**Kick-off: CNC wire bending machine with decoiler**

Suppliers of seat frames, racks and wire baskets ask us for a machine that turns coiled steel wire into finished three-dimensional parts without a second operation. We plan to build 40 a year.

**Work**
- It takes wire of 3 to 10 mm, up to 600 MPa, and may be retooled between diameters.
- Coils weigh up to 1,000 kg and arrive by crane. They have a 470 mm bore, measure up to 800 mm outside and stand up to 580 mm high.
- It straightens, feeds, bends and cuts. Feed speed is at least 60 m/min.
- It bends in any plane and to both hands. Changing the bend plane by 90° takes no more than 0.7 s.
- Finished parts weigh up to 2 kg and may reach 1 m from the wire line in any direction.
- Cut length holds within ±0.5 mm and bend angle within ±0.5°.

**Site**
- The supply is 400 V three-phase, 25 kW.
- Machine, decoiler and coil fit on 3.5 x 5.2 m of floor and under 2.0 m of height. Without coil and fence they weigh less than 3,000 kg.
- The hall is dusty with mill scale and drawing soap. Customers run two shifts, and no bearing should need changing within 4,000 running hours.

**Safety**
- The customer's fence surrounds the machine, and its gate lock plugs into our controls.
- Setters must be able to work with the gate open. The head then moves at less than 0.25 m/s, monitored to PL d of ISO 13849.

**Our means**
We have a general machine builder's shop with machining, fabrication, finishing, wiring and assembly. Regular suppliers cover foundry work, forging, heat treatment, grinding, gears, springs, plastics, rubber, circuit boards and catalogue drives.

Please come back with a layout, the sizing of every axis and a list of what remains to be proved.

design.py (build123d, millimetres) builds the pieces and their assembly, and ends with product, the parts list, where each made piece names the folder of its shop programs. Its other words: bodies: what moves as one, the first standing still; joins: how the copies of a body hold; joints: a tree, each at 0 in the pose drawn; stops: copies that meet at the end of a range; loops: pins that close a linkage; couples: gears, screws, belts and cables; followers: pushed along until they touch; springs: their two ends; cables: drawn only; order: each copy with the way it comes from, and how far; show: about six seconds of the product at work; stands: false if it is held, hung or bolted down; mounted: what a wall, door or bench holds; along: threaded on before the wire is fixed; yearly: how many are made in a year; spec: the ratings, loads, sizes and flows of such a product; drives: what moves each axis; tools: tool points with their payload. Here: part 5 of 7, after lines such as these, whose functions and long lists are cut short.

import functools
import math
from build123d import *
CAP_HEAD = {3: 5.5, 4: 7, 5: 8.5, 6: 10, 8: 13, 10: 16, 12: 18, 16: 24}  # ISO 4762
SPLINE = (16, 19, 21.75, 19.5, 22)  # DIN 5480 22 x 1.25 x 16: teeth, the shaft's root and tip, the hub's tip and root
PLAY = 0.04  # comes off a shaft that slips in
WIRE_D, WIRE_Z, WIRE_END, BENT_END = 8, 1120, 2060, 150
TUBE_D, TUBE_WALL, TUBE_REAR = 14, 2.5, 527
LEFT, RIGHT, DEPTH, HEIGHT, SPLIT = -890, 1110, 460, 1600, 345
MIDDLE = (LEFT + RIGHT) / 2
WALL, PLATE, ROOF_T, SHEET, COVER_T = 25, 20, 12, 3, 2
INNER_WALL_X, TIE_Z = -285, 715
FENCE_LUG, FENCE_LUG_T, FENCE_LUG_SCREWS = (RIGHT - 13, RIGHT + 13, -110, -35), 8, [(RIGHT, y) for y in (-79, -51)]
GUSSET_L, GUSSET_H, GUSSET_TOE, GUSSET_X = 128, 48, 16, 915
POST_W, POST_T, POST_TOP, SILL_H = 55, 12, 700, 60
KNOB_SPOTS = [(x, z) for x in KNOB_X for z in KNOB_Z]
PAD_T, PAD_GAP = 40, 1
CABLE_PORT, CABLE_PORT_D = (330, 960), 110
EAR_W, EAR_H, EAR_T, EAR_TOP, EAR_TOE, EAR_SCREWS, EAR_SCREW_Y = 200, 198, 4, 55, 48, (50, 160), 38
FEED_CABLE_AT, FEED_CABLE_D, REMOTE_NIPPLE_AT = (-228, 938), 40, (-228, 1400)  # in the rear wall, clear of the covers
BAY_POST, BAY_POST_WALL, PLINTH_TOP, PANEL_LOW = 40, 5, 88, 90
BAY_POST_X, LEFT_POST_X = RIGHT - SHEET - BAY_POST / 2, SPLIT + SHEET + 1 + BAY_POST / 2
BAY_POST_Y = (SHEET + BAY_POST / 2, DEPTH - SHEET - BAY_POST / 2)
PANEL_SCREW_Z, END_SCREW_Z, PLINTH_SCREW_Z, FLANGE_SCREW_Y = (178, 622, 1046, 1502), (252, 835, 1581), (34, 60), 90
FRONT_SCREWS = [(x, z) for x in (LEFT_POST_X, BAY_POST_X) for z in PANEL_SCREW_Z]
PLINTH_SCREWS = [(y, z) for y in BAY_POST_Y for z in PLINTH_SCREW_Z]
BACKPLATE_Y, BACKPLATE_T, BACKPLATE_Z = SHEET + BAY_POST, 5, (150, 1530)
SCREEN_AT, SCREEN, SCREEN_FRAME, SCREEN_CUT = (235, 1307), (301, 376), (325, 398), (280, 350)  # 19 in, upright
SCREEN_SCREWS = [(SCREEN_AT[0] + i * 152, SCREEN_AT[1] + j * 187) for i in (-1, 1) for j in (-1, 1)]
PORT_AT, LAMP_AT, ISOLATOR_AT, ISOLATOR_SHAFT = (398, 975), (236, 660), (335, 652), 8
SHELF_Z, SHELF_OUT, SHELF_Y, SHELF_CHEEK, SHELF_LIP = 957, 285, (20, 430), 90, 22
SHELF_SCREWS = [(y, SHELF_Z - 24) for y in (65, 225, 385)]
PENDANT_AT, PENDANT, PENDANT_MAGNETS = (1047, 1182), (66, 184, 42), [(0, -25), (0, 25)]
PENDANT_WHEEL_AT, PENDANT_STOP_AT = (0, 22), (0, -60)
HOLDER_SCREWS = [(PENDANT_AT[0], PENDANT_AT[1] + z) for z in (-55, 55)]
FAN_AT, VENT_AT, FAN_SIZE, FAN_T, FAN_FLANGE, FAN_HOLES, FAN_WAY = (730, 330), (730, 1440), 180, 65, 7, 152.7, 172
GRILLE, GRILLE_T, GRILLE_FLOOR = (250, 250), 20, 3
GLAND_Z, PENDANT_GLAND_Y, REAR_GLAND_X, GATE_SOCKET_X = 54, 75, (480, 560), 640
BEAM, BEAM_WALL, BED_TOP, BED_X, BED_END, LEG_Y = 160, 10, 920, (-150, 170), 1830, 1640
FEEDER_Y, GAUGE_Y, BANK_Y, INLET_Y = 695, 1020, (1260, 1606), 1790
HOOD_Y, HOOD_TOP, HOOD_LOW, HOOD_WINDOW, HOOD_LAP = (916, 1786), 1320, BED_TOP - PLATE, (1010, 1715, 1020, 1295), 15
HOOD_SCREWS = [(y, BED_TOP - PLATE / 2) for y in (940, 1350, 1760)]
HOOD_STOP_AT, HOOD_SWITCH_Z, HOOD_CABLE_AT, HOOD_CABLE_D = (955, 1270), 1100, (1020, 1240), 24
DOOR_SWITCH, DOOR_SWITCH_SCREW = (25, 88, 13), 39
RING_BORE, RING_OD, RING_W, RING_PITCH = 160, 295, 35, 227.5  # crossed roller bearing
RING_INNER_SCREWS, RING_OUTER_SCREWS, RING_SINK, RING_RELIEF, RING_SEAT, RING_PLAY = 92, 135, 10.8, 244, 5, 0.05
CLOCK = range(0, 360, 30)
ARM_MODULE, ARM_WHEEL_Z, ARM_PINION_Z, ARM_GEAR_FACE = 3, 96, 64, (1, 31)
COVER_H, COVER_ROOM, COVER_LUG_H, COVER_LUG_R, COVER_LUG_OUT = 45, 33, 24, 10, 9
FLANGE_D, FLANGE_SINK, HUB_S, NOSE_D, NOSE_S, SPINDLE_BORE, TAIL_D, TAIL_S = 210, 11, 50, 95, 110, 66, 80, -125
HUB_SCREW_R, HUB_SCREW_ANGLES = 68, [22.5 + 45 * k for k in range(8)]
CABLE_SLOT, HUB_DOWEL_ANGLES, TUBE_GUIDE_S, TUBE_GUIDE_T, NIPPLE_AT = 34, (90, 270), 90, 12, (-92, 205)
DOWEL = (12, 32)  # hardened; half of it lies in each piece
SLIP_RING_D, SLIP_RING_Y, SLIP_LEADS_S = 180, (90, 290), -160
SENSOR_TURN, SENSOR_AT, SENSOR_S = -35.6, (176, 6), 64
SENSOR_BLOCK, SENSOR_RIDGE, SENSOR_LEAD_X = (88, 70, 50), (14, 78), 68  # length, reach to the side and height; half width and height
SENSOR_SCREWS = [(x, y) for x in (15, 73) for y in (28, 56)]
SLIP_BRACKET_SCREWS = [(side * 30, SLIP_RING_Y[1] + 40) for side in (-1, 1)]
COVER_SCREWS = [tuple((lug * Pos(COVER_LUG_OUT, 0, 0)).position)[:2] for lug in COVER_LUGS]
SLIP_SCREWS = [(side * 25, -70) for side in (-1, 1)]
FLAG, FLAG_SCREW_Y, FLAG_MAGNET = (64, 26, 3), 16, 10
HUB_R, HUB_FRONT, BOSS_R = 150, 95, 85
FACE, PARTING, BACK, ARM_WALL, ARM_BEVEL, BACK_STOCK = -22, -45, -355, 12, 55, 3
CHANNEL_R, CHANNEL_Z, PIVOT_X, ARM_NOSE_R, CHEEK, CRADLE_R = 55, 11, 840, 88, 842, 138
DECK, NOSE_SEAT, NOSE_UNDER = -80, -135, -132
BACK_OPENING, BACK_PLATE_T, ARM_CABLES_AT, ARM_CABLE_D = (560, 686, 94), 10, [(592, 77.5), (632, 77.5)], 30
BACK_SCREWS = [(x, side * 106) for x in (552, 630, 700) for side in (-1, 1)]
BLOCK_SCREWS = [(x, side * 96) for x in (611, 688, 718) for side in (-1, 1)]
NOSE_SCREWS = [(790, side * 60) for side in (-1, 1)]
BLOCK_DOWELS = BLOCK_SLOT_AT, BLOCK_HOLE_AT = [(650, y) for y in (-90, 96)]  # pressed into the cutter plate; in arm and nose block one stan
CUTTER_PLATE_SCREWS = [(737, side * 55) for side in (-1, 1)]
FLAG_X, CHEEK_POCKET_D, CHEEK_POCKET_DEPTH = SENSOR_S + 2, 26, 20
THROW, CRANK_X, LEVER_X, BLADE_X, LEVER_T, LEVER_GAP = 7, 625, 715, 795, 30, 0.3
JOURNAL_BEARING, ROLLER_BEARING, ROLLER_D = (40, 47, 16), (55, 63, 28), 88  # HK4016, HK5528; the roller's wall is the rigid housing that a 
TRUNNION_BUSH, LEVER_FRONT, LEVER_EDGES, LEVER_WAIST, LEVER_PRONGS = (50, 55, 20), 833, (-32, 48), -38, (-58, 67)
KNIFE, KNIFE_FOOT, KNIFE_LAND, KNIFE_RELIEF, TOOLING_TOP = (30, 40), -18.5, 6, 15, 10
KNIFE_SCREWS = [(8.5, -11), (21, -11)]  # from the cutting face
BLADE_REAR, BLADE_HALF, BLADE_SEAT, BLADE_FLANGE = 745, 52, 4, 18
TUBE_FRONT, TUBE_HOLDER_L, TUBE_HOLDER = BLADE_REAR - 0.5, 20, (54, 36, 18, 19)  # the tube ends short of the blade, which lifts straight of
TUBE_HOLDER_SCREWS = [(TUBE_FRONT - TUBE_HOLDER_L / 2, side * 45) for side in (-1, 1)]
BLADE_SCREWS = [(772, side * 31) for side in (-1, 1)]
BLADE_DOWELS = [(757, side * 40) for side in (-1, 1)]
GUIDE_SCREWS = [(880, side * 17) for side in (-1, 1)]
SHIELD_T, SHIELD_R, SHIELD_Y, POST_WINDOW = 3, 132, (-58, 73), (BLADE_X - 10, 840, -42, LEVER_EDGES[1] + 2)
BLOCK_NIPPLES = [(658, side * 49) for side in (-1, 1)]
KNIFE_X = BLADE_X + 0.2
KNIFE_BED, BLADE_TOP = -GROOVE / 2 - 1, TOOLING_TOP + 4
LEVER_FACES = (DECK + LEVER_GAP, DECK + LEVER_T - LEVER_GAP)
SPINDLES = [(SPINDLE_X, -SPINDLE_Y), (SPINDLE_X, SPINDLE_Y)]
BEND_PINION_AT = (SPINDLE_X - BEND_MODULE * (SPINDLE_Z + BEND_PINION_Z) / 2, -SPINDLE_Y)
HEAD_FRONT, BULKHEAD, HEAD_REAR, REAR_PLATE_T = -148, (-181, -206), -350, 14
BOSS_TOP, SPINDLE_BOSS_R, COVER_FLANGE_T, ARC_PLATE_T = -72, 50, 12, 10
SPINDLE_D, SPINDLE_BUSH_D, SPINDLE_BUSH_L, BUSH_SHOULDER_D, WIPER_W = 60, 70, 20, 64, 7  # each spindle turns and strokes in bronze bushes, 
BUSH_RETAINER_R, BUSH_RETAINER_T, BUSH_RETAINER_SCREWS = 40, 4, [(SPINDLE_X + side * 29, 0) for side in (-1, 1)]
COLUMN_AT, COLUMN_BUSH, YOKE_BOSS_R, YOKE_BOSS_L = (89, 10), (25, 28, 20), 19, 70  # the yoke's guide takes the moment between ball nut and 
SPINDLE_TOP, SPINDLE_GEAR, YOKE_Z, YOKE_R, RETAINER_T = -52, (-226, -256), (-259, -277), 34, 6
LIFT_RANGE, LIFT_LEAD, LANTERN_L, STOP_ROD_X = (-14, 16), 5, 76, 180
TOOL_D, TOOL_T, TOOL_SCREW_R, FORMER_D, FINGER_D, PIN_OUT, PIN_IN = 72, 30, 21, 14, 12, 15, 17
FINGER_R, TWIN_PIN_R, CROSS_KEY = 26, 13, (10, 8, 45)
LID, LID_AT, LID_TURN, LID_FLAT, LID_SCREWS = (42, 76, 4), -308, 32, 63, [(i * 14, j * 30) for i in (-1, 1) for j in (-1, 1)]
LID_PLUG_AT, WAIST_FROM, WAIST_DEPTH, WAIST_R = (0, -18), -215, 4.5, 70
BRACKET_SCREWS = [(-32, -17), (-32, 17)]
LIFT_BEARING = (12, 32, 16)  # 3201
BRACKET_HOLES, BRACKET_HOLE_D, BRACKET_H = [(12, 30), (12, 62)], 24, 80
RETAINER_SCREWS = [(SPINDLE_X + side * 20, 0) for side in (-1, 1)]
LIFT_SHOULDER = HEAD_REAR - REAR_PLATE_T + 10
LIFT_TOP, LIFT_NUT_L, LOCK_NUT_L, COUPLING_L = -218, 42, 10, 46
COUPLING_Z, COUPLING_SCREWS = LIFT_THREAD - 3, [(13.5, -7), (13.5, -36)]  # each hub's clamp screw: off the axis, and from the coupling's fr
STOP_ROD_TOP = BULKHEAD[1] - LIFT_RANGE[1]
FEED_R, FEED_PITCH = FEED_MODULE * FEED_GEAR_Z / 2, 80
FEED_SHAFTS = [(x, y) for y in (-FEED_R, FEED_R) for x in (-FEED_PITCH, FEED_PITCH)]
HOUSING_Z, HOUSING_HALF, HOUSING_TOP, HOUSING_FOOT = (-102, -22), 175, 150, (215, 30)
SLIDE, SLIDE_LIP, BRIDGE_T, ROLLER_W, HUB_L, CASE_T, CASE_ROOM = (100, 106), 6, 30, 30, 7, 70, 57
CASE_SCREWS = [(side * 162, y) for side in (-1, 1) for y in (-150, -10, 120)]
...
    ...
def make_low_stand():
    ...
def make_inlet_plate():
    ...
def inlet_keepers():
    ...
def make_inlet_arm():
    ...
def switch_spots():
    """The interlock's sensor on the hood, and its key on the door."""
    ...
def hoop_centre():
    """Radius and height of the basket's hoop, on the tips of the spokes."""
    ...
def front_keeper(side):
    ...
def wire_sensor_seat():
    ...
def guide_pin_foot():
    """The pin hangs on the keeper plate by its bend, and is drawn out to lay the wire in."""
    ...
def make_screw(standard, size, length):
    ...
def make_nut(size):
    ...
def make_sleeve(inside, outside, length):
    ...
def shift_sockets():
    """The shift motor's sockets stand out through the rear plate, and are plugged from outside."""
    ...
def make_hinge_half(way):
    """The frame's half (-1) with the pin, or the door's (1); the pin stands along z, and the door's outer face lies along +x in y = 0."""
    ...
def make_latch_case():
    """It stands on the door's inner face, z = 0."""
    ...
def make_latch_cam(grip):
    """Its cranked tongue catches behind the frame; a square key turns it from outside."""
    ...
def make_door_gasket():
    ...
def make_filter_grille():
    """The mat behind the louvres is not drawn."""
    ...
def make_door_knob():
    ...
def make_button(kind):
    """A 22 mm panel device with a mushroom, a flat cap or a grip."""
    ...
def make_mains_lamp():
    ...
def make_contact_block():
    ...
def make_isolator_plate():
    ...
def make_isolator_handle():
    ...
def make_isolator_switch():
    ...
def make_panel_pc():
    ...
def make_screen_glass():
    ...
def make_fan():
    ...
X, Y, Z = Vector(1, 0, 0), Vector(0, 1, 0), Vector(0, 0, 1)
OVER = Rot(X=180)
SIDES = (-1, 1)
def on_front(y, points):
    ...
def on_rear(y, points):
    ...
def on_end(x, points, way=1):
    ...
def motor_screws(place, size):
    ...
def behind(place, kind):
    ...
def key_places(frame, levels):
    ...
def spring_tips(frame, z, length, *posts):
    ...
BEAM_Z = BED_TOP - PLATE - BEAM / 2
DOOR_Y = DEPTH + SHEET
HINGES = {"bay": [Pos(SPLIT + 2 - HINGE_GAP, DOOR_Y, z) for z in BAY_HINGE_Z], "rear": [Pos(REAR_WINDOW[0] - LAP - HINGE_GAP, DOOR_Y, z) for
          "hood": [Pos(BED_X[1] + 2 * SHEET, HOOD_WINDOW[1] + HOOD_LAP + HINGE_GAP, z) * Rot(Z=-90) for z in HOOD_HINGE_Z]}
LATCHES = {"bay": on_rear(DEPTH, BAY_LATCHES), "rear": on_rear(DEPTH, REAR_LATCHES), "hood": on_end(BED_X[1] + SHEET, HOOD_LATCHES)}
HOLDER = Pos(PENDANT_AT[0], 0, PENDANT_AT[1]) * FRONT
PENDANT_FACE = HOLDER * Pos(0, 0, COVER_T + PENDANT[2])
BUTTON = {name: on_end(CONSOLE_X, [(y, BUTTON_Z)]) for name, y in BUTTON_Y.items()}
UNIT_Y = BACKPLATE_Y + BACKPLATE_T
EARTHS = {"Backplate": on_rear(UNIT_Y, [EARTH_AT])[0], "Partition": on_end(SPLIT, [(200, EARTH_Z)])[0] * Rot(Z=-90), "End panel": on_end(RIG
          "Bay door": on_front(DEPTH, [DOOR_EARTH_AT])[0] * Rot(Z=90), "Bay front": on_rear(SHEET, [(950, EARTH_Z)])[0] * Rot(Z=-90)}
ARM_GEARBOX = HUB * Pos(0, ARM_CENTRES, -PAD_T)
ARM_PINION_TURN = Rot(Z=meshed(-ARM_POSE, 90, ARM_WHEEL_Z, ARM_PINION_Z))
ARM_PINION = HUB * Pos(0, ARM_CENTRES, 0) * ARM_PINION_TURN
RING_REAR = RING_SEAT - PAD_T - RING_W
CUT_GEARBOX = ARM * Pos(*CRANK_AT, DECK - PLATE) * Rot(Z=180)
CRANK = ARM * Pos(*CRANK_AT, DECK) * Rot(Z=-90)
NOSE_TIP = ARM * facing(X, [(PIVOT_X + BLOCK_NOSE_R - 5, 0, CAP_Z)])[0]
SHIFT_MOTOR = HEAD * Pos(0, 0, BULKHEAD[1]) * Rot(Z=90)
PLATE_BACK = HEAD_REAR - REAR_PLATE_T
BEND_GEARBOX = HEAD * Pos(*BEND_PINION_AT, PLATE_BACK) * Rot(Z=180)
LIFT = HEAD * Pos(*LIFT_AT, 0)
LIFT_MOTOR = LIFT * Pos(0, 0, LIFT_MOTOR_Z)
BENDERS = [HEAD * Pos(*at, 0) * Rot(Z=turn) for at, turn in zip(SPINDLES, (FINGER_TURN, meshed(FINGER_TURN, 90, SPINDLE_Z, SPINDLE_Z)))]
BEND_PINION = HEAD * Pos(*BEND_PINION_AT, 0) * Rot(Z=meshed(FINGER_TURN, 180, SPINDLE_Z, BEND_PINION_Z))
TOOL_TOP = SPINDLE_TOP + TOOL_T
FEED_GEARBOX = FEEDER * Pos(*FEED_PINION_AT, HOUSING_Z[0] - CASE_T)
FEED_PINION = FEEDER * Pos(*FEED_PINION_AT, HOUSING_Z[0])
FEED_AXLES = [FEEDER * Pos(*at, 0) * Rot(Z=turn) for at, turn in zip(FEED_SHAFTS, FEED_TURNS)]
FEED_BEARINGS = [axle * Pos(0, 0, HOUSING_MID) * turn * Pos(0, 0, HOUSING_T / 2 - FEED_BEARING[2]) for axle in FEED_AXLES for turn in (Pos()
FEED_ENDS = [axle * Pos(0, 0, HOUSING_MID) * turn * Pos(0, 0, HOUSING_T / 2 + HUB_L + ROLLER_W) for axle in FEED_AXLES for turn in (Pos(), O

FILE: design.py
SPRING_SEATS = within(FEEDER, facing(Y, [(x, FEED_R + SLIDE[1] / 2 - STACK_SEAT, STACK_Z) for x in (-FEED_PITCH, FEED_PITCH)]))
TRACKS = [bank * Pos(*at, 0) for bank in BANKS for at in FIXED_ROLLERS + SET_ROLLERS] + [GAUGE * Pos(0, -TRACK_R, 0)]
MEASURING = GAUGE * Pos(0, GAUGE_R, 0)
INLET_ARM = Pos(0, 0, WIRE_Z - PULLEY_GROOVE[1])
PRESSURE_BARS = [bank * Pos(0, BANK_EDGE[1], POST_MID) * Rot(X=-90) for bank in BANKS]
GAUGE_PIVOT = MEASURING * Pos(GAUGE_PIVOT_X, 0, 0)
GEARMOTOR = DECOILER * Rot(Z=GEARMOTOR_TURN)
QUARTERS = [CARRIER * Rot(Z=angle) for angle in (0, 90, 180, 270)]
DANCER_PIVOT = REAR_CAP_AT * DANCER_ON_CAP
SENSOR_BAR_AT = CAPS[0] * SENSOR_BAR_ON_CAP
WIRE_SENSOR, = within(SENSOR_BAR_AT, wire_sensor_seat())
DANCER_RISER = DANCER_PIVOT * Pos(DANCER_L, 0, PIVOT_FLANGE + DANCER[1])
PULLEYS = [*[cap * front_keeper(side) for cap, side in zip(CAPS, SIDES)], DANCER_RISER * Pos(0, 0, RISER[2] + CAP_T) * Rot(Z=DANCER_PIN_TURN), *within(INLET_ARM, inlet_keepers())]
GREASE_LINE = [HUB * Pos(*NIPPLE_AT, -PAD_T) * OVER, *on_front(DEPTH - WALL, [REMOTE_NIPPLE_AT])]
SPRING_TIPS = {"Dancer spring": spring_tips(DANCER_PIVOT, DANCER_SPRING_Z, DANCER_SPRING_L, DANCER_ANCHOR, DANCER_HOOK),
               "Tension spring": spring_tips(GAUGE, GAUGE_SPRING_Z, GAUGE_SPRING_L, GAUGE_ANCHOR, GAUGE_HOOK)}
POST_HEADS = DANCER_SPRING_Z + DANCER_SPRING[1] / 2 + 1, GAUGE_SPRING_Z - GAUGE_SPRING[0] / 2 - 1
STOP_PLATE = DECOILER * Pos(STILE_X, STILE_FRONT, STOP_BUTTON_Z) * FRONT
WEB_TURN = math.degrees(math.atan2(WEB_ENDS[1][1] - WEB_ENDS[0][1], WEB_ENDS[1][0] - WEB_ENDS[0][0]))
MOTORS = {"Arm": (180, behind(ARM_GEARBOX, "arm")), "Feed": (142, behind(FEED_GEARBOX, "feed")), "Cut": (110, behind(CUT_GEARBOX, "cut")),
          "Bend": (87, behind(BEND_GEARBOX, "bend")), "Lift": (87, LIFT_MOTOR), "Shift": (80, SHIFT_MOTOR)}
GEARBOXES = {"Arm": (ARM_GEARBOX, ARM_GEARBOX * ARM_PINION_TURN), "Feed": (FEED_GEARBOX, FEED_GEARBOX),
             "Cut": (CUT_GEARBOX, CRANK * Pos(0, 0, -PLATE)), "Bend": (BEND_GEARBOX, BEND_PINION * Pos(0, 0, PLATE_BACK))}  # case, output

PLACES = {
    # Frame
    "Base plate": [Pos()],
    "Fence lug": [Pos(0, 0, PLATE)],
    "Gusset": [Pos(MIDDLE + side * GUSSET_X - PLATE / 2, PLATE, PLATE) * SIDE for side in SIDES],
    "Door post": on_front(PLATE + POST_T, [(LEFT, PLATE), (SPLIT - POST_W, PLATE)]),
    "Sill": on_front(PLATE + POST_T, [(LEFT + POST_W, PLATE)]),
    "End wall": on_end(LEFT, [(0, 0)]),
    "Partition": on_end(SPLIT - WALL, [(0, 0)]),
    "Inner wall": on_end(INNER_WALL_X, [(0, 0)]),
    "Tie plate": seats([(LEFT + WALL, 0), (INNER_WALL_X + WALL, 0)], TIE_Z),
    "Rear wall": on_front(DEPTH, [(0, 0)]),
    "Front plate": [HUB],
    "Bearing plate": [HUB],
    "Roof": [Pos(0, 0, HEIGHT - ROOF_T)],
    "Inner beam": on_front(DEPTH - WALL, [(0, BEAM_Z)]),
    "Bed beam": on_front(BED_END - 20, [(0, BEAM_Z)]),
    "Bed leg": [Pos(0, LEG_Y, PLATE)],
    "Bed foot": [Pos(0, LEG_Y, 0)],
    "Bed plate": [Pos(0, 0, BED_TOP - PLATE)],
    "Bay post": seats([(BAY_POST_X, BAY_POST_Y[0]), (BAY_POST_X, BAY_POST_Y[1]), (SPLIT + BAY_POST / 2, BAY_POST_Y[1]), (LEFT_POST_X, BAY_POST_Y[0])], PLATE),
    "Front plinth": on_front(SHEET, [(0, 0)]),
    "End plinth": on_end(RIGHT - SHEET, [(0, 0)]),
    "Rear plinth": on_front(DEPTH, [(0, 0)]),
    "Bay sill": on_front(DEPTH - SHEET, [(0, 0)]),
    "Feeder pad": [Pos(0, FEEDER_Y, BED_TOP) * Rot(Z=-90)],
    "Gauge plate": raised([GAUGE], GAUGE_Z[0]),
    "Tall stand": seats([(BANK_Z[0] + WELD_STOCK - STAND[0] / 2, BANK_Y[0] + x) for x, _ in BANK_SCREWS[::2]], BED_TOP),
    "Low stand": seats([(STAND_Y, BANK_Y[1] + x) for x, _ in BANK_SCREWS[::2]], BED_TOP),
    "Inlet plate": on_front(INLET_Y + PLATE, [(0, WIRE_Z)]),
    "Inlet arm": [INLET_ARM],
    # Doors, panels and console
    "Lower door": on_front(COVER_T, [(0, 0)]),
    "Door spacer": on_front(PLATE, KNOB_SPOTS),
    "Door knob": on_front(0, KNOB_SPOTS),
    "Rear door": on_front(DOOR_Y, [(0, 0)]),
    "Service cover": on_front(DEPTH + SHEET, [(0, 0)]),
    "Service hatch": on_front(DEPTH + SHEET, [(0, 0)]),
    "Bay front": on_front(SHEET, [(0, 0)]),
    "Backplate": on_front(UNIT_Y, [(0, 0)]),
    "Bay door": on_front(DOOR_Y, [(0, 0)]),
    "Door gasket": on_front(DEPTH, [(0, 0)]),
    "Filter grille": on_rear(DOOR_Y, [FAN_AT, VENT_AT]),
    **{name: sum(HINGES.values(), []) for name in ("Hinge pin", "Hinge socket")},
    "Latch case": sum(LATCHES.values(), []),
    **{f"{door.title()} latch": places for door, places in LATCHES.items()},
    "Fan": on_front(DEPTH, [FAN_AT]),
    "Fan nut": on_front(DEPTH - FAN_FLANGE, FAN_SCREWS) + on_front(DEPTH, VENT_SCREWS),
    "End panel": on_end(RIGHT - SHEET, [(0, 0)]),
    "Bezel": on_end(RIGHT, [(0, 0)]),
    "Button plate": on_end(RIGHT + SHEET, [(0, 0)]),
    "Panel PC": on_end(RIGHT + SHEET, [SCREEN_AT]),
    "Screen glass": on_end(RIGHT + SHEET, [SCREEN_AT]),
    "Shelf": [Pos(RIGHT, 0, SHELF_Z - SHEET)],
    "Shelf nut": on_end(RIGHT + SHEET, SHELF_SCREWS),
    "Left ear": on_front(EAR_T, [(LEFT, HEIGHT)]),
    "Right ear": on_front(EAR_T, [(RIGHT, HEIGHT)]),
    "Start button": BUTTON["start"],
    "Selector": BUTTON["speed"] + BUTTON["mode"],
    "Key switch": BUTTON["key"],
    "Stop button": BUTTON["stop"] + raised([STOP_PLATE], COVER_T) + on_end(BED_X[1] + SHEET, [HOOD_STOP_AT]),
    "Data port": on_end(RIGHT, [PORT_AT]),
    "Mains lamp": on_end(RIGHT, [LAMP_AT]),
    "Contact block": on_end(RIGHT, button_spots()) + on_end(RIGHT - SHEET, [PORT_AT, LAMP_AT]) + [STOP_PLATE] + on_end(BED_X[1], [HOOD_STOP_AT]),
    "Isolator plate": on_end(RIGHT, [ISOLATOR_AT]),
    "Isolator handle": on_end(RIGHT, [ISOLATOR_AT]),
    "Isolator switch": on_end(RIGHT - SHEET, [ISOLATOR_AT]),
    "Pendant holder": [HOLDER],
    "Holder nut": on_rear(SHEET, HOLDER_SCREWS),
    "Pendant bail": [HOLDER * Pos(0, PENDANT[1] / 2 + 9, COVER_T)],
    "Pendant": raised([HOLDER], COVER_T),
    "Pendant magnet": within(HOLDER, seats(PENDANT_MAGNETS, COVER_T)),
    "Pendant wheel": [PENDANT_FACE * Pos(*PENDANT_WHEEL_AT, 0)],
    "Pendant stop": [PENDANT_FACE * Pos(*PENDANT_STOP_AT, 0)],
    "Pendant gland": on_end(RIGHT, [(PENDANT_GLAND_Y, GLAND_Z)]),
    "Pendant gland nut": on_end(RIGHT - SHEET, [(PENDANT_GLAND_Y, GLAND_Z)], -1),
    "Gate socket": on_rear(DEPTH, [(GATE_SOCKET_X, GLAND_Z)]),
    "Gate socket nut": on_front(DEPTH - SHEET, [(GATE_SOCKET_X, GLAND_Z)]),
    "Supply gland": on_rear(DEPTH, [(x, GLAND_Z) for x in REAR_GLAND_X]),
    "Supply gland nut": on_front(DEPTH - SHEET, [(x, GLAND_Z) for x in REAR_GLAND_X]),
    **{name: on_rear(UNIT_Y, unit[3]) for name, unit in UNITS.items()},
    "Wall grommet": on_front(DEPTH, [FEED_CABLE_AT]),
    "Port grommet": on_end(SPLIT, [CABLE_PORT], -1),
    "Earth stud": list(EARTHS.values()),
    "Earth lug": raised(EARTHS.values(), 2),
    "Earth nut": raised(EARTHS.values(), 4),
    "Standoff": on_rear(UNIT_Y, board_spots()),
    "Interface board": on_rear(UNIT_Y + STANDOFF_H, [BOARD_AT]),
    # Motors and gearboxes
    **{f"{axis} {part}": [place] for axis, (_, place) in MOTORS.items() for part in ("motor", "rotor")},
    **{f"{axis} gearbox{part}": [place] for axis, (case, output) in GEARBOXES.items() for part, place in (("", case), (" input", case), (" output", output))},
    # Arm drive
    "Slewing outer ring": [HUB * Pos(0, 0, RING_REAR + RING_W) * OVER, DECOILER * Pos(0, 0, PEDESTAL_TOP)],
    "Slewing inner ring": [SPINDLE * Pos(0, 0, RING_REAR + RING_W) * OVER, DECOILER * Pos(0, 0, PEDESTAL_TOP)],
    "Arm wheel": [SPINDLE],
    "Arm pinion": [ARM_PINION],
    "End washer": FEED_ENDS,
    "Hollow spindle": [SPINDLE],
    "Hub dowel": within(SPINDLE, seats(HUB_DOWELS, HUB_S - DOWEL[1] / 2)),
    "Grease fitting": GREASE_LINE,
    "Grease nipple": on_rear(DEPTH, [REMOTE_NIPPLE_AT]) + within(FEEDER * Pos(0, 0, HOUSING_Z[0]), facing(Y, [CASE_NIPPLE])) + within(ARM, seats(BLOCK_NIPPLES, FACE)),
    "Gear cover": [HUB],
    "Spindle seal": raised([HUB], COVER_H - 10),
    "Sensor block": [SENSOR],
    "Home sensor": within(SENSOR, facing(-X, [(0, 0, SENSOR_S)])),
    "Sensor nut": within(SENSOR, facing(-X, [(0, 0, SENSOR_S)])) + [WIRE_SENSOR],
    "Home flag": [ARM * Pos(FLAG_X, 0, HUB_R - FLAG[2]) * Rot(Z=90)],
    "Flag magnet": [ARM * Pos(FLAG_X, 0, HUB_R - FLAG[2])],
    "Slip ring stator": [HUB],
    "Slip ring rotor": [SPINDLE],
    "Slip ring bracket": raised([HUB], -SLIP_RING_Y[1] - EAR_T),
    "Tube guide": raised([SPINDLE], TUBE_GUIDE_S),
    "Guide tube": raised([SPINDLE], -TUBE_REAR),
    # Arm and cutter
    "Arm": [ARM],
    "Core plug": within(ARM, raised(flank_seats(), -1.5)),
    "Back plate": raised([ARM], BACK - BACK_PLATE_T),
    "Arm grommet": within(ARM, seats(ARM_CABLES_AT, BACK - BACK_PLATE_T)),
    "Cutter plate": raised([ARM], DECK - PLATE),
    "Eccentric": [CRANK],
    "Crank bearing": [CRANK * Pos(0, 0, z) for z in (-JOURNAL_BEARING[2], LEVER_T)],
    "Crank roller": [CRANK * Pos(THROW, 0, LEVER_GAP)],
    "Roller bearing": [CRANK * Pos(THROW, 0, (LEVER_T - ROLLER_BEARING[2]) / 2)],
    "Cutter lever": [ARM * Pos(LEVER_X, 0, 0)],
    "Trunnion bush": [ARM * Pos(LEVER_X, 0, DECK - TRUNNION_BUSH[2])],
    "Main bush": [ARM * Pos(LEVER_X, 0, DECK + LEVER_T)],
    "Trunnion sleeve": [ARM * Pos(LEVER_X, 0, LEVER_FACES[1])],
    "Chip shield": [ARM * Pos(LEVER_X, 0, KNIFE_FOOT - SHIELD_T)],
    "Knife": [ARM * Pos(KNIFE_X, 0, 0)],
    "Block dowel": within(ARM, seats(BLOCK_DOWELS, DECK - PLATE - 14)),
    "Nose block": [ARM],
    "Blade dowel": within(ARM, seats(BLADE_DOWELS, FACE - BLADE_SEAT - DOWEL[1] / 2)),
    "Fixed blade": [ARM],
    "Tube holder": [ARM],
    "Nose guide": [ARM],
    "Nose cap": [NOSE_TIP],
    # Head
    "Head housing": [HEAD],
    "Shift reducer": [HEAD],
    "Shift reducer input": [HEAD],
    "Shift reducer output": [ARM * Pos(PIVOT_X, 0, 0)],
    "Spindle cover": [HEAD],
    "Cover dowel": within(HEAD, seats(COVER_DOWELS, HEAD_FRONT - 12)),
    "Arc plate": raised([HEAD], HEAD_FRONT),

    "Rear plate": raised([HEAD], HEAD_REAR),
    "Rear dowel": within(HEAD, seats(REAR_DOWELS, HEAD_REAR - 12)),
    "Lid": within(HEAD, LIDS),
    "Lid plug": [HEAD * lid * Pos(*LID_PLUG_AT, LID[2]) for lid in LIDS],
    "Grease plug": [HEAD * GREASE_PLUG],
    "Socket grommet": within(HEAD, seats(shift_sockets(), PLATE_BACK)),
    "Cable bracket": [HEAD * BRACKET],
    "Bracket grommet": within(HEAD * BRACKET, facing(X, [(-SHEET, y, z) for y, z in BRACKET_HOLES])),
    "Spindle bush": [bush for z in (BULKHEAD[0], BOSS_TOP - WIPER_W - SPINDLE_BUSH_L, BOSS_TOP - WIPER_W) for bush in within(HEAD, seats(SPINDLES, z - SPINDLE_BUSH_L))],
    "Bush retainer": raised([HEAD], BULKHEAD[0]),
    "Guide column": [HEAD * Pos(*COLUMN_AT, BULKHEAD[0])],
    "Column bush": [HEAD * Pos(*COLUMN_AT, YOKE_Z[0] - z) for z in (COLUMN_BUSH[2], YOKE_BOSS_L)],
    "Wiper": within(HEAD, seats(SPINDLES, BOSS_TOP - WIPER_W)),
    "Pinion bearing": within(HEAD, seats([BEND_PINION_AT], BULKHEAD[1] + PINION_SHOULDER[1])),
    "Bend pinion": [BEND_PINION],
    "Bend spindle": BENDERS,
    "Tail bearing inner": raised(BENDERS, YOKE_Z[1]),
    "Tail bearing outer": raised(BENDERS, YOKE_Z[1]),
    "Tail washer": [spindle * Pos(0, 0, YOKE_Z[1]) * OVER for spindle in BENDERS],
    "Yoke": [HEAD],
    "Bearing retainer": raised([HEAD], YOKE_Z[1] - RETAINER_T),
    "Stop rod": [HEAD * Pos(STOP_ROD_X, 0, STOP_ROD_TOP)],
    "Stop rod nut": [HEAD * Pos(STOP_ROD_X, 0, YOKE_Z[0])],
    "Ball nut": raised([LIFT], YOKE_Z[1]),
    "Ball screw": [LIFT],
    "Screw bearing inner": raised([LIFT], LIFT_SHOULDER - LIFT_BEARING[2]),
    "Screw bearing outer": raised([LIFT], LIFT_SHOULDER - LIFT_BEARING[2]),
    "Lock nut": raised([LIFT], LIFT_SHOULDER - LIFT_BEARING[2] - LOCK_NUT_L),
    "Coupling": raised([LIFT], COUPLING_Z),
    "Lantern": raised([LIFT], PLATE_BACK),
    "Cross key": [spindle * Pos(0, 0, SPINDLE_TOP - CROSS_KEY[1] / 2) * Rot(Z=90) for spindle in BENDERS],
    "Finger tool": raised(BENDERS[:1], SPINDLE_TOP),
    "Twin pin tool": raised(BENDERS[1:], SPINDLE_TOP),
    "Former": raised(BENDERS[:1], TOOL_TOP - PIN_IN),
    "Finger": [spindle * Pos(x, 0, TOOL_TOP - PIN_IN) for spindle, x in ((BENDERS[0], FINGER_R), (BENDERS[1], -TWIN_PIN_R), (BENDERS[1], TWIN_PIN_R))],
    # Feeder and straighteners
    "Feed housing": raised([FEEDER], HOUSING_MID),
    "Slide block": within(FEEDER, seats(FEED_SHAFTS[2:], HOUSING_MID)),
    "Feed bridge": [FEEDER * Pos(0, HOUSING_TOP, HOUSING_MID) * Rot(X=-90)],
    "Spring stack": SPRING_SEATS,
    "Spring cap": raised(SPRING_SEATS, SPRING_STACK[2]),
    "Pressure nut": within(FEEDER, facing(Y, [(x, HOUSING_TOP + BRIDGE_T, STACK_Z) for x in (-FEED_PITCH, FEED_PITCH)])),
    "Feed shaft": raised(FEED_AXLES, HOUSING_MID),
    "Feed bearing inner": FEED_BEARINGS,
    "Feed bearing outer": FEED_BEARINGS,
    "Feed key": [place for axle in FEED_AXLES for place in key_places(axle, (HOUSING_MID + FEED_KEY_Z, HOUSING_MID - FEED_KEY_Z))],
    "Feed roller": FEED_AXLES,
    "Feed gear": raised(FEED_AXLES, HOUSING_Z[0]),
    "Feed pinion": [FEED_PINION],
    "Feed gear case": raised([FEEDER], HOUSING_Z[0]),
    "Roller guard": raised([FEEDER], GUARD_OUT),
    "Foot dowel": within(FEEDER, facing(Y, [(x, BED_Y + 1, z) for x, z in FOOT_DOWELS])),
    "Mouth block": [FEEDER],
    "Mouth bush": [FEEDER * Pos(MOUTH_X[0], 0, 0) * SIDE],
    "Gauge arm": raised([MEASURING], GAUGE_ARM_Z[0]),
    "Pivot nut": raised([GAUGE_PIVOT], GAUGE_ARM_Z[1]),
    "Encoder": raised([MEASURING], GAUGE_ARM_Z[0]),
    "Encoder shaft": raised([MEASURING], GAUGE_ARM_Z[0]),
    "Measuring wheel": [MEASURING],
    "Straightener plate": raised(BANKS, BANK_Z[0]),
    "Track stud": TRACKS,
    "Track roller": TRACKS,
    "Roller slide": [bank * Pos(*at, 0) for bank in BANKS for at in SET_ROLLERS],
    "Pressure bar": PRESSURE_BARS,
    "Push screw nut": [bar * Pos(x, 0, PRESSURE_BAR_H) for bar in PRESSURE_BARS for x, _ in SET_ROLLERS],
    "Bed hood": on_end(BED_X[0] - COVER_T, [(0, 0)]),
    "Hood end": [*on_front(HOOD_Y[0] + COVER_T, [(0, 0)]), *on_front(HOOD_Y[1], [(0, 0)])],
    "Hood front": on_end(BED_X[1], [(0, 0)]),
    "Hood door": on_end(BED_X[1] + SHEET, [(0, 0)]),
    "Hood grommet": on_end(BED_X[0] - COVER_T, [HOOD_CABLE_AT]),
    "Door switch": on_end(BED_X[1] + SHEET, [(switch_spots()[0], HOOD_SWITCH_Z)]),
    "Door switch key": on_end(BED_X[1] + 2 * SHEET, [(switch_spots()[1], HOOD_SWITCH_Z)]),
    "Inlet bush": on_rear(INLET_Y + PLATE, [(0, WIRE_Z)]),
    "Wire": raised([HUB], BLADE_X - 1 - BENT_END),
    "Wire end": raised([HUB], BLADE_X - 1),
    # Decoiler
    "Foot pad": within(DECOILER, seats([(side * STILE_X, STILE_Y) for side in SIDES])),
    "Anchor pad": within(DECOILER, seats([(side * LEG_AT[0], LEG_AT[1]) for side in SIDES] + [(0, REAR_STILE_Y)])),
    "Left stile": [DECOILER * Pos(-STILE_X, STILE_Y, PAD_FOOT[1])],
    "Right stile": [DECOILER * Pos(STILE_X, STILE_Y, PAD_FOOT[1])],
    "Stile grommet": [cap * Pos(0, STILE / 2, z - STILE_TOP) * FRONT for cap, z in ((CAPS[0], 70), (CAPS[0], STILE_TOP - 60), (CAPS[1], 70))],
    "Rear stile": [DECOILER * Pos(0, REAR_STILE_Y, PAD_FOOT[1])],
    "Rear grommet": [REAR_CAP_AT * facing(Y * -side, [(0, side * STILE / 2, z - REAR_STILE_TOP)])[0] for side, z in zip(SIDES, REAR_HOLE_Z)],
    "Rear rail": within(DECOILER, on_front(REAR_STILE_Y - STILE / 2, [(0, DECK_TOP - DECK_T - RAIL / 2)])),
    "Rear cap": [REAR_CAP_AT],
    "Rear leg": within(DECOILER, seats([(side * LEG_AT[0], LEG_AT[1]) for side in SIDES], PAD_FOOT[1])),
    "Deck rail": within(DECOILER, on_end(-STILE_IN, [(STILE_FRONT + RAIL / 2, DECK_TOP - RAIL / 2)])),
    "Top rail": within(DECOILER, on_end(-STILE_IN, [(STILE_FRONT + TOP_RAIL[0] / 2, STILE_TOP - TOP_RAIL[1] / 2)])),
    "Deck": raised([DECOILER], DECK_TOP - DECK_T),
    "Deck grommet": within(DECOILER, seats([DECK_CABLE_AT], DECK_TOP, -1)),
    "Pedestal side": [DECOILER * Pos(x, 0, DECK_TOP) * SIDE for x in (-PEDESTAL, PEDESTAL - WEB_T)],
    "Pedestal back": within(DECOILER, on_front(PEDESTAL, [(0, DECK_TOP)])),
    "Pedestal sill": within(DECOILER, on_front(WEB_T - PEDESTAL, [(0, DECK_TOP)])),
    "Sill rib": [DECOILER * Pos(x, -PEDESTAL, DECK_TOP) * SIDE for x in SILL_RIB_X],
    "Web": [DECOILER * Pos(side * (PEDESTAL - WEB_T / 2), -PEDESTAL, DECK_TOP) * Rot(Z=90 + side * (WEB_TURN - 90)) * Pos(2, 0, 0) * FRONT for side in SIDES],
    "Pedestal top": raised([DECOILER], PEDESTAL_TOP),
    "Left cap": CAPS[:1],
    "Right cap": CAPS[1:],
    "Keeper plate": raised(PULLEYS, PULLEY_H),
    "Guide pin": [pulley * Pos(GUIDE_PIN_R, 0, guide_pin_foot()) for pulley in PULLEYS],
    "Stop plate": [STOP_PLATE],
    "Clamping lever": [DECOILER * Pos(CLAMP_LEVER_AT[0], STILE_FRONT, DECK_TOP - RAIL / 2 + CLAMP_LEVER_AT[1]) * FRONT * Rot(Z=25)],
    "Gear motor": [GEARMOTOR],
    "Gear motor output": [DECOILER],
    "Table shaft": [DECOILER],
    "Table key": key_places(DECOILER, [TABLE_KEY_Z]),
    "Table hub": raised([DECOILER], PEDESTAL_TOP + RING_W),
    "Table disc": raised([DECOILER], DISC_Z),
    "Table pad": raised([DECOILER], DISC_Z + DISC_T),
    "Peg plate": raised(QUARTERS, DISC_Z + DISC_T),
    "Drive peg": [peg for quarter in QUARTERS for peg in within(quarter, seats(PEG_SPOTS, CARRIER_Z))],
    "Spoke": [DECOILER * Rot(Z=angle) * Pos(0, 0, DISC_Z + DISC_T) for angle in SPOKE_ANGLES],
    "Basket hoop": raised([DECOILER], DISC_Z + DISC_T + hoop_centre()[1]),
    "Low hoop": raised([DECOILER], DISC_Z + DISC_T - LOW_HOOP_D / 2),
    "Carrier ring": raised([CARRIER], CARRIER_Z),
    "Long foot bar": within(CARRIER, on_end(-CARRIER_IN, [(0, CARRIER_Z + BAR / 2)])),
    "Short foot bar": [quarter * on_end(BAR / 2, [(0, CARRIER_Z + BAR / 2)])[0] for quarter in QUARTERS[1::2]],
    "Carrier leg": [quarter * Pos(ARCH_R, 0, CARRIER_Z + BAR) for quarter in QUARTERS],
    "Carrier shoulder": [quarter * Pos(ARCH_R, 0, ARCH_TOP - SHOULDER) * Rot(Y=-45) for quarter in QUARTERS],
    "Long top bar": [CARRIER * Pos(ARCH_FLAT, 0, ARCH_TOP) * Rot(Y=-90)],
    "Short top bar": [quarter * Pos(ARCH_FLAT, 0, ARCH_TOP) * Rot(Y=-90) for quarter in QUARTERS[1::2]],
    "Carrier brace": [quarter * on_end(BAR / 2 - ARCH_R, [(0, z)])[0] for quarter, z in zip(QUARTERS, BRACE_Z)],
    "Lifting eye": [CARRIER * Pos(0, 0, ARCH_TOP + BAR / 2) * SIDE],
    "Coil": raised([CARRIER], CARRIER_Z + BAR),
    "Pulley sleeve": PULLEYS,
    "Pulley": PULLEYS,
    "Dancer arm": raised([DANCER_PIVOT], PIVOT_FLANGE),
    "Dancer riser": [DANCER_RISER],
    "Dancer head": PULLEYS[2:3],
    "Dancer buffer": within(DANCER_PIVOT, seats(DANCER_STOPS)),
    "Dancer pivot": [DANCER_PIVOT],
    "Dancer bush": within(DANCER_PIVOT, seats([(0, 0)], PIVOT_FLANGE, -1) + seats([(0, 0)], PIVOT_FLANGE + DANCER[1])),
    "Dancer sensor": [DANCER_PIVOT * DANCER_SENSOR],
    "Tangle switch": [DANCER_PIVOT * TANGLE_SWITCH],
    "Sensor bar": [SENSOR_BAR_AT],
    "Wire sensor": [WIRE_SENSOR],
    # The gauge's pivot, and the springs of both arms
    "Pivot screw": [GAUGE_PIVOT * Pos(0, 0, GAUGE_ARM_Z[0]) * OVER],
    "Pivot bush": within(GAUGE_PIVOT, seats([(0, 0)], GAUGE_Z[0], -1) + seats([(0, 0)], GAUGE_Z[1])),
    "Dancer post nut": [DANCER_PIVOT * Pos(*DANCER_HOOK, PIVOT_FLANGE + DANCER[1]), DANCER_PIVOT * Pos(*DANCER_ANCHOR, 0)],
    "Spring post nut": within(GAUGE, seats([GAUGE_HOOK], GAUGE_ARM_Z[0], -1) + seats([GAUGE_ANCHOR], GAUGE_Z[0], -1)),
    **{name: [Plane(a, x_dir=post.cross(b - a), z_dir=b - a).location] for (name, (a, b)), post in zip(SPRING_TIPS.items(), (Z, X))},
}

CAP, BUTTON_SCREW, BOLT, GRUB = "ISO4762", "ISO7380", "ISO4017", "ISO4026"
SCREWS = {  # standard, size, length, places; all but those of covers and those with a lock nut are set with threadlocker
    "Ear screw": (BUTTON_SCREW, 8, 12, seats(ear_screws(), HEIGHT + EAR_T)),
    "Service cover screw": (BUTTON_SCREW, 6, 16, on_rear(DEPTH + SHEET, service_screws(-1) + service_screws(1))),
    "Bay front screw": (BUTTON_SCREW, 5, 10, on_front(0, FRONT_SCREWS)),
    "Flange screw": (BUTTON_SCREW, 6, 20, on_end(SPLIT + SHEET + BACKPLATE_T, [(FLANGE_SCREW_Y, z) for z in PANEL_SCREW_Z])),
    "Backplate screw": (BUTTON_SCREW, 5, 10, on_rear(UNIT_Y, [(BAY_POST_X, z) for z in PANEL_SCREW_Z])),
    "End panel screw": (BUTTON_SCREW, 5, 10, on_end(RIGHT, PLINTH_SCREWS + [(y, z) for y in BAY_POST_Y for z in END_SCREW_Z])),
    "Fence lug screw": (CAP, 8, 20, seats(FENCE_LUG_SCREWS, PLATE + FENCE_LUG_T)),
    "Shelf screw": (BUTTON_SCREW, 6, 12, on_end(RIGHT - SHEET, SHELF_SCREWS, -1)),
    "Screen screw": (CAP, 4, 12, on_end(RIGHT - SHEET, SCREEN_SCREWS, -1)),
    "Fan screw": (BUTTON_SCREW, 4, 20, on_rear(DOOR_Y + GRILLE_FLOOR, FAN_SCREWS + VENT_SCREWS)),
    "Holder screw": (BUTTON_SCREW, 5, 12, on_front(-COVER_T, HOLDER_SCREWS)),
    "Unit screw": (BUTTON_SCREW, 5, 10, on_rear(UNIT_Y + 3, unit_screws())),
    "Board screw": (CAP, 3, 6, on_rear(UNIT_Y + STANDOFF_H + BOARD[2], board_spots())),
    "Outer ring screw": (CAP, 10, 40, within(HUB, seats(ring(RING_OUTER_SCREWS, CLOCK), RING_REAR + RING_SINK, -1))),
    "Flange bolt": (CAP, 10, 100, within(SPINDLE, seats(ring(RING_INNER_SCREWS, CLOCK), HUB_S - FLANGE_SINK))),
    "Hub bolt": (CAP, 10, 140, within(SPINDLE, seats(ring(HUB_SCREW_R, HUB_SCREW_ANGLES), RING_REAR, -1))),
    "Arm gearbox screw": (CAP, 12, 45, within(ARM_GEARBOX, seats(corners(GEARBOX["arm"][4]), PAD_T - 13))),
    "Arm motor screw": (CAP, 12, 25, motor_screws(*MOTORS["Arm"][::-1])),
    "Arm pinion screw": (CAP, 8, 30, within(ARM_PINION, seats(PINION_SCREWS, ARM_GEAR_FACE[1] - ARM_PINION_SINK))),
    "End screw": (CAP, 12, 25, raised(PLACES["End washer"], 6)),
    "Gear cover screw": (CAP, 8, 40, within(HUB, seats(COVER_SCREWS, COVER_LUG_H))),
    "Sensor block screw": (CAP, 8, 55, within(SENSOR, seats(SENSOR_SCREWS, SENSOR_BLOCK[2] - 10))),
    "Flag screw": (BUTTON_SCREW, 5, 10, within(ARM, seats([(FLAG_X, side * FLAG_SCREW_Y) for side in SIDES], HUB_R))),
    "Slip ring screw": (CAP, 8, 16, within(HUB, seats(SLIP_SCREWS, -SLIP_RING_Y[1] - EAR_T, -1))),
    "Slip bracket screw": (CAP, 8, 12, seats(SLIP_BRACKET_SCREWS, BED_TOP - PLATE + EAR_T)),
    "Slip ring grub": (GRUB, 8, 16, [SPINDLE * facing(way, [way * ((TAIL_D - PLAY) / 2 + 16) - Z * (SLIP_RING_Y[0] + 10)])[0] for way in (X, Y)]),
    "Guide grub": (GRUB, 6, 12, within(SPINDLE, facing(X, [(SPINDLE_BORE / 2 - 0.05 + 12, 0, TUBE_GUIDE_S + TUBE_GUIDE_T / 2)]))),
    "Back plate screw": (CAP, 8, 20, within(ARM, seats(BACK_SCREWS, BACK - BACK_PLATE_T, -1))),
    "Cheek screw": (CAP, 10, 12, within(ARM, raised(cheek_seats(), 0.3 * (CAP_HEAD[10] - CHEEK_POCKET_D)))),  # they keep the threads for other tooling clean
    "Cutter plate screw": (CAP, 8, 25, within(ARM, seats(CUTTER_PLATE_SCREWS, DECK - 9))),
    "Cut gearbox screw": (CAP, 10, 25, within(CUT_GEARBOX, seats(corners(GEARBOX["cut"][4]), PLATE - 11))),
    "Cut motor screw": (CAP, 8, 25, motor_screws(*MOTORS["Cut"][::-1])),
    "Knife screw": (CAP, 6, 20, within(ARM * Pos(KNIFE_X, 0, 0), seats(KNIFE_SCREWS, KNIFE_BED - 6.5))),
    "Block screw": (CAP, 10, 80, within(ARM, seats(BLOCK_SCREWS, FACE - 12))),
    "Nose screw": (CAP, 8, 60, within(ARM, seats(NOSE_SCREWS, FACE - 12))),
    "Blade screw": (CAP, 10, 35, within(ARM, seats(BLADE_SCREWS, FACE - BLADE_SEAT + BLADE_FLANGE))),
    "Guide screw": (CAP, 6, 30, within(ARM, seats(GUIDE_SCREWS, TOOLING_TOP - 15) + seats(TUBE_HOLDER_SCREWS, FACE + TUBE_HOLDER[3]))),
    "Nose cap screw": (BUTTON_SCREW, 6, 16, raised([NOSE_TIP], 6)),
    "Tube grub": (GRUB, 6, 8, [ARM * Pos(TUBE_HOLDER_SCREWS[0][0], 0, TUBE_D / 2 + 8)]),
    "Reducer output screw": (CAP, 10, 60, within(ARM * Pos(PIVOT_X, 0, 0), seats(CYCLO_OUTPUT_SCREWS, DECK - 12))),
    "Reducer screw": (CAP, 6, 25, within(HEAD, seats(CYCLO_CASE_SCREWS, BULKHEAD[0] + 10))),
    "Shift motor screw": (CAP, 6, 25, motor_screws(SHIFT_MOTOR, 80)),
    "Clamp port plug": (GRUB, 12, 12, [HEAD * CLAMP_PORT]),
    "Spindle cover screw": (CAP, 5, 20, within(HEAD, seats(COVER_SCREW_SPOTS, HEAD_FRONT + COVER_FLANGE_T - 3))),
    "Arc plate screw": (CAP, 5, 16, within(HEAD, seats(ARC_SCREWS, HEAD_FRONT + ARC_PLATE_T - 5))),
    "Rear plate screw": (CAP, 5, 25, within(HEAD, seats(REAR_SCREWS, PLATE_BACK, -1))),
    "Lid screw": (BUTTON_SCREW, 4, 12, [HEAD * lid * seat for lid in LIDS for seat in seats(LID_SCREWS, LID[2])]),
    "Bracket screw": (CAP, 5, 12, within(HEAD * BRACKET, seats(BRACKET_SCREWS, SHEET))),
    "Bend gearbox screw": (CAP, 6, 25, within(BEND_GEARBOX, seats(corners(GEARBOX["bend"][4]), REAR_PLATE_T))),
    "Bend motor screw": (CAP, 6, 25, motor_screws(*MOTORS["Bend"][::-1])),
    "Lift motor screw": (CAP, 6, 100, motor_screws(LIFT_MOTOR, 87)),
    "Bend pinion grub": (GRUB, 6, 8, within(BEND_PINION, facing(X, [(SPLINE[2] / 2 + 8, 0, PINION_SCREW_Z)]))),
    "Tail screw": (CAP, 8, 20, raised(PLACES["Tail washer"], 4)),
    "Retainer screw": (CAP, 8, 20, within(HEAD, seats(RETAINER_SCREWS, YOKE_Z[1] - RETAINER_T, -1) + seats(BUSH_RETAINER_SCREWS, BULKHEAD[0] + BUSH_RETAINER_T))),

    "Ball nut screw": (CAP, 5, 25, within(HEAD, seats(NUT_SCREWS, YOKE_Z[1] - 10, -1))),
    "Tool screw": (CAP, 6, 35, [spindle * seat for spindle in BENDERS for seat in seats(corners(2 * TOOL_SCREW_R), TOOL_TOP - 8)]),
    "Foot screw": (CAP, 12, 55, within(FEEDER, facing(Y, [(x, HOUSING_LOW + HOUSING_FOOT[1], z) for x, z in FOOT_SCREWS]))),
    "Mouth block screw": (CAP, 6, 50, within(FEEDER, seats(MOUTH_SCREWS, MOUTH_BLOCK[4]))),
    "Mouth grub": (GRUB, 6, 8, within(FEEDER, seats([(MOUTH_SCREWS[0][0], 0)], (MOUTH_D - PLAY) / 2 + 8))),
    "Bridge screw": (CAP, 12, 50, within(FEEDER, facing(Y, [(x, HOUSING_TOP + BRIDGE_T, z) for x, z in BRIDGE_SCREWS]))),
    "Pressure screw": (BOLT, 20, 70, raised(SPRING_SEATS, SPRING_STACK[2] + STACK_CAP_T + 70)),
    "Gear case screw": (CAP, 8, 80, within(FEEDER, seats(CASE_SCREWS, HOUSING_Z[0] - CASE_T, -1))),
    "Feed gearbox screw": (CAP, 10, 30, within(FEED_GEARBOX, seats(corners(GEARBOX["feed"][4]), CASE_T - CASE_ROOM))),
    "Feed motor screw": (CAP, 10, 25, motor_screws(*MOTORS["Feed"][::-1])),
    "Feed pinion grub": (GRUB, 6, 6, within(FEED_PINION, facing(X, [(21.5, 0, FEED_PINION_SCREW_Z)]))),
    "Guard screw": (BUTTON_SCREW, 6, 10, [FEEDER * seat for side in SIDES for seat in facing(X * side, [(side * (HOUSING_HALF + COVER_T), y, z) for y, z in GUARD_SCREWS])]),
    "Encoder screw": (BUTTON_SCREW, 4, 16, within(MEASURING, seats(ENCODER_SCREWS, GAUGE_ARM_Z[1]))),
    "Wheel grub": (GRUB, 4, 6, within(MEASURING, facing(X, [(10.99, 0, WHEEL_GRUB_Z)]))),
    "Straightener screw": (CAP, 10, 55, [bank * seat for bank in BANKS for seat in seats(BANK_SCREWS, BANK_Z[1])]),
    "Push screw": (BOLT, 12, 70, [bar * Pos(x, 0, y + TRACK_SLIDE[2] + 70 - BANK_EDGE[1]) for bar in PRESSURE_BARS for x, y in SET_ROLLERS]),
    "Draw bolt": (BOLT, 16, 70, [bar * Pos(side * DRAW_BOLT_X, 0, PRESSURE_BAR_H) for bar in PRESSURE_BARS for side in SIDES]),
    "Hinge screw": (BUTTON_SCREW, 5, 10, hinge_screws(*HINGES)),
    "Hood screw": (BUTTON_SCREW, 6, 12, on_end(BED_X[0] - COVER_T, HOOD_SCREWS, -1) + on_end(BED_X[1] + SHEET, HOOD_SCREWS)),
    "Door switch screw": (BUTTON_SCREW, 4, 16, [place * Pos(0, side * DOOR_SWITCH_SCREW, DOOR_SWITCH[2]) for place in PLACES["Door switch"] + PLACES["Door switch key"] for side in SIDES]),
    "Table ring screw": (CAP, 10, 40, within(DECOILER, seats(ring(RING_OUTER_SCREWS, CLOCK), PEDESTAL_TOP + RING_W - RING_SINK))),
    "Table screw": (CAP, 10, 50, within(DECOILER, seats(ring(RING_INNER_SCREWS, CLOCK), DISC_Z + DISC_T))),
    "Gear motor screw": (CAP, 10, 30, within(DECOILER, seats(GEARMOTOR_SCREWS, PEDESTAL_TOP - 10))),
    "Pulley screw": (CAP, 12, 55, raised(PULLEYS, PULLEY_H + KEEPER_T)),
    "Stop plate screw": (BUTTON_SCREW, 4, 8, within(STOP_PLATE, seats([(0, z) for z in STOP_PLATE_SCREWS], COVER_T))),
    "Buffer screw": (CAP, 12, 40, within(DANCER_PIVOT, seats(DANCER_STOPS, BUFFER[1]))),
    "Short spring post": (CAP, GAUGE_POST, 40, [GAUGE * Pos(*GAUGE_ANCHOR, POST_HEADS[1]) * OVER]),
    "Long spring post": (CAP, GAUGE_POST, 55, [GAUGE * Pos(*GAUGE_HOOK, POST_HEADS[1]) * OVER]),
    "Dancer post": (CAP, DANCER_POST, 55, [DANCER_PIVOT * Pos(*DANCER_HOOK, POST_HEADS[0])]),
    "Anchor post": (CAP, DANCER_POST, 80, [DANCER_PIVOT * Pos(*DANCER_ANCHOR, POST_HEADS[0])]),
    "Dancer sensor screw": (CAP, 5, 35, within(DANCER_PIVOT, seats(DANCER_SENSOR_SCREWS, SENSOR_H))),
    "Sensor bar screw": (CAP, 6, 45, within(SENSOR_BAR_AT, seats(WIRE_SENSOR_SCREWS, SENSOR_BAR[4]))),
}
PLACES.update({name: screw[3] for name, screw in SCREWS.items()})


def placed(piece, name):
    return [place * piece for place in PLACES[name]]


def screwed(name):
    return placed(make_screw(*SCREWS[name][:3]), name)


if __name__ == "__main__":
    assembly = Compound(children=[
        *placed(make_base_plate(), "Base plate"),  # Base plate
        *placed(make_gusset(), "Gusset"),  # Gusset
        *placed(make_door_post(), "Door post"),  # Door post
        *placed(make_sill(), "Sill"),  # Sill
        *placed(make_end_wall(), "End wall"),  # End wall
        *placed(make_partition(), "Partition"),  # Partition
        *placed(make_inner_wall(), "Inner wall"),  # Inner wall
        *placed(make_tie_plate(), "Tie plate"),  # Tie plate
        *placed(make_rear_wall(), "Rear wall"),  # Rear wall
        *placed(make_front_plate(), "Front plate"),  # Front plate
        *placed(make_bearing_plate(), "Bearing plate"),  # Bearing plate
        *placed(make_roof(), "Roof"),  # Roof
        *placed(make_inner_beam(), "Inner beam"),  # Inner beam
        *placed(make_bed_beam(), "Bed beam"),  # Bed beam
        *placed(make_bed_leg(), "Bed leg"),  # Bed leg
        *placed(make_bed_foot(), "Bed foot"),  # Bed foot
        *placed(make_bed_plate(), "Bed plate"),  # Bed plate
        *placed(make_feeder_pad(), "Feeder pad"),  # Feeder pad
        *placed(make_bay_post(), "Bay post"),  # Bay post
        *placed(make_front_plinth(), "Front plinth"),  # Front plinth
        *placed(make_end_plinth(), "End plinth"),  # End plinth
        *placed(make_fence_lug(), "Fence lug"),  # Fence lug
        *placed(make_rear_plinth(), "Rear plinth"),  # Rear plinth
        *placed(make_bay_sill(), "Bay sill"),  # Bay sill
        *placed(make_gauge_plate(), "Gauge plate"),  # Gauge plate
        *placed(make_tall_stand(), "Tall stand"),  # Tall stand
        *placed(make_low_stand(), "Low stand"),  # Low stand
        *placed(make_inlet_plate(), "Inlet plate"),  # Inlet plate
        *placed(make_inlet_arm(), "Inlet arm"),  # Inlet arm
        *placed(make_lower_door(), "Lower door"),  # Lower door
        *placed(make_sleeve(9, 16, PLATE - COVER_T), "Door spacer"),  # Door spacer
        *placed(make_door_knob(), "Door knob"),  # Door knob
        *placed(make_rear_door(), "Rear door"),  # Rear door
        *placed(make_service_cover(), "Service cover"),  # Service cover
        *placed(make_service_hatch(), "Service hatch"),  # Service hatch
        *placed(make_bay_front(), "Bay front"),  # Bay front
        *placed(make_backplate(), "Backplate"),  # Backplate
        *placed(make_bay_door(), "Bay door"),  # Bay door
        *placed(make_door_gasket(), "Door gasket"),  # Door gasket
        *placed(make_filter_grille(), "Filter grille"),  # Filter grille
        *placed(make_hinge_half(-1), "Hinge pin"),  # Hinge pin
        *placed(make_hinge_half(1), "Hinge socket"),  # Hinge socket
        *placed(make_latch_case(), "Latch case"),  # Latch case
        *placed(make_latch_cam(BAY_POST + SHEET), "Bay latch"),  # Bay latch
        *placed(make_latch_cam(WALL), "Rear latch"),  # Rear latch
        *placed(make_latch_cam(SHEET), "Hood latch"),  # Hood latch
        *placed(make_fan(), "Fan"),  # Fan
        *placed(make_nut(4), "Fan nut"),  # Fan nut
        *placed(make_end_panel(), "End panel"),  # End panel
        *placed(make_bezel(), "Bezel"),  # Bezel
        *placed(make_button_plate(), "Button plate"),  # Button plate
        *placed(make_panel_pc(), "Panel PC"),  # Panel PC
        *placed(make_screen_glass(), "Screen glass"),  # Screen glass
        *placed(make_shelf(), "Shelf"),  # Shelf
        *placed(make_nut(6), "Shelf nut"),  # Shelf nut
        *placed(make_left_ear(), "Left ear"),  # Left ear
        *placed(make_right_ear(), "Right ear"),  # Right ear
        *placed(make_button("cap"), "Start button"),  # Start button
        *placed(make_button("grip"), "Selector"),  # Selector
        *placed(make_button("grip"), "Key switch"),  # Key switch
        *placed(make_button("mushroom"), "Stop button"),  # Stop button
        *placed(make_button("cap"), "Data port"),  # Data port
        *placed(make_mains_lamp(), "Mains lamp"),  # Mains lamp
        *placed(make_contact_block(), "Contact block"),  # Contact block
        *placed(make_isolator_plate(), "Isolator plate"),  # Isolator plate
        *placed(make_isolator_handle(), "Isolator handle"),  # Isolator handle
        *placed(make_isolator_switch(), "Isolator switch"),  # Isolator switch
        *placed(make_pendant_holder(), "Pendant holder"),  # Pendant holder
        *placed(make_nut(5), "Holder nut"),  # Holder nut
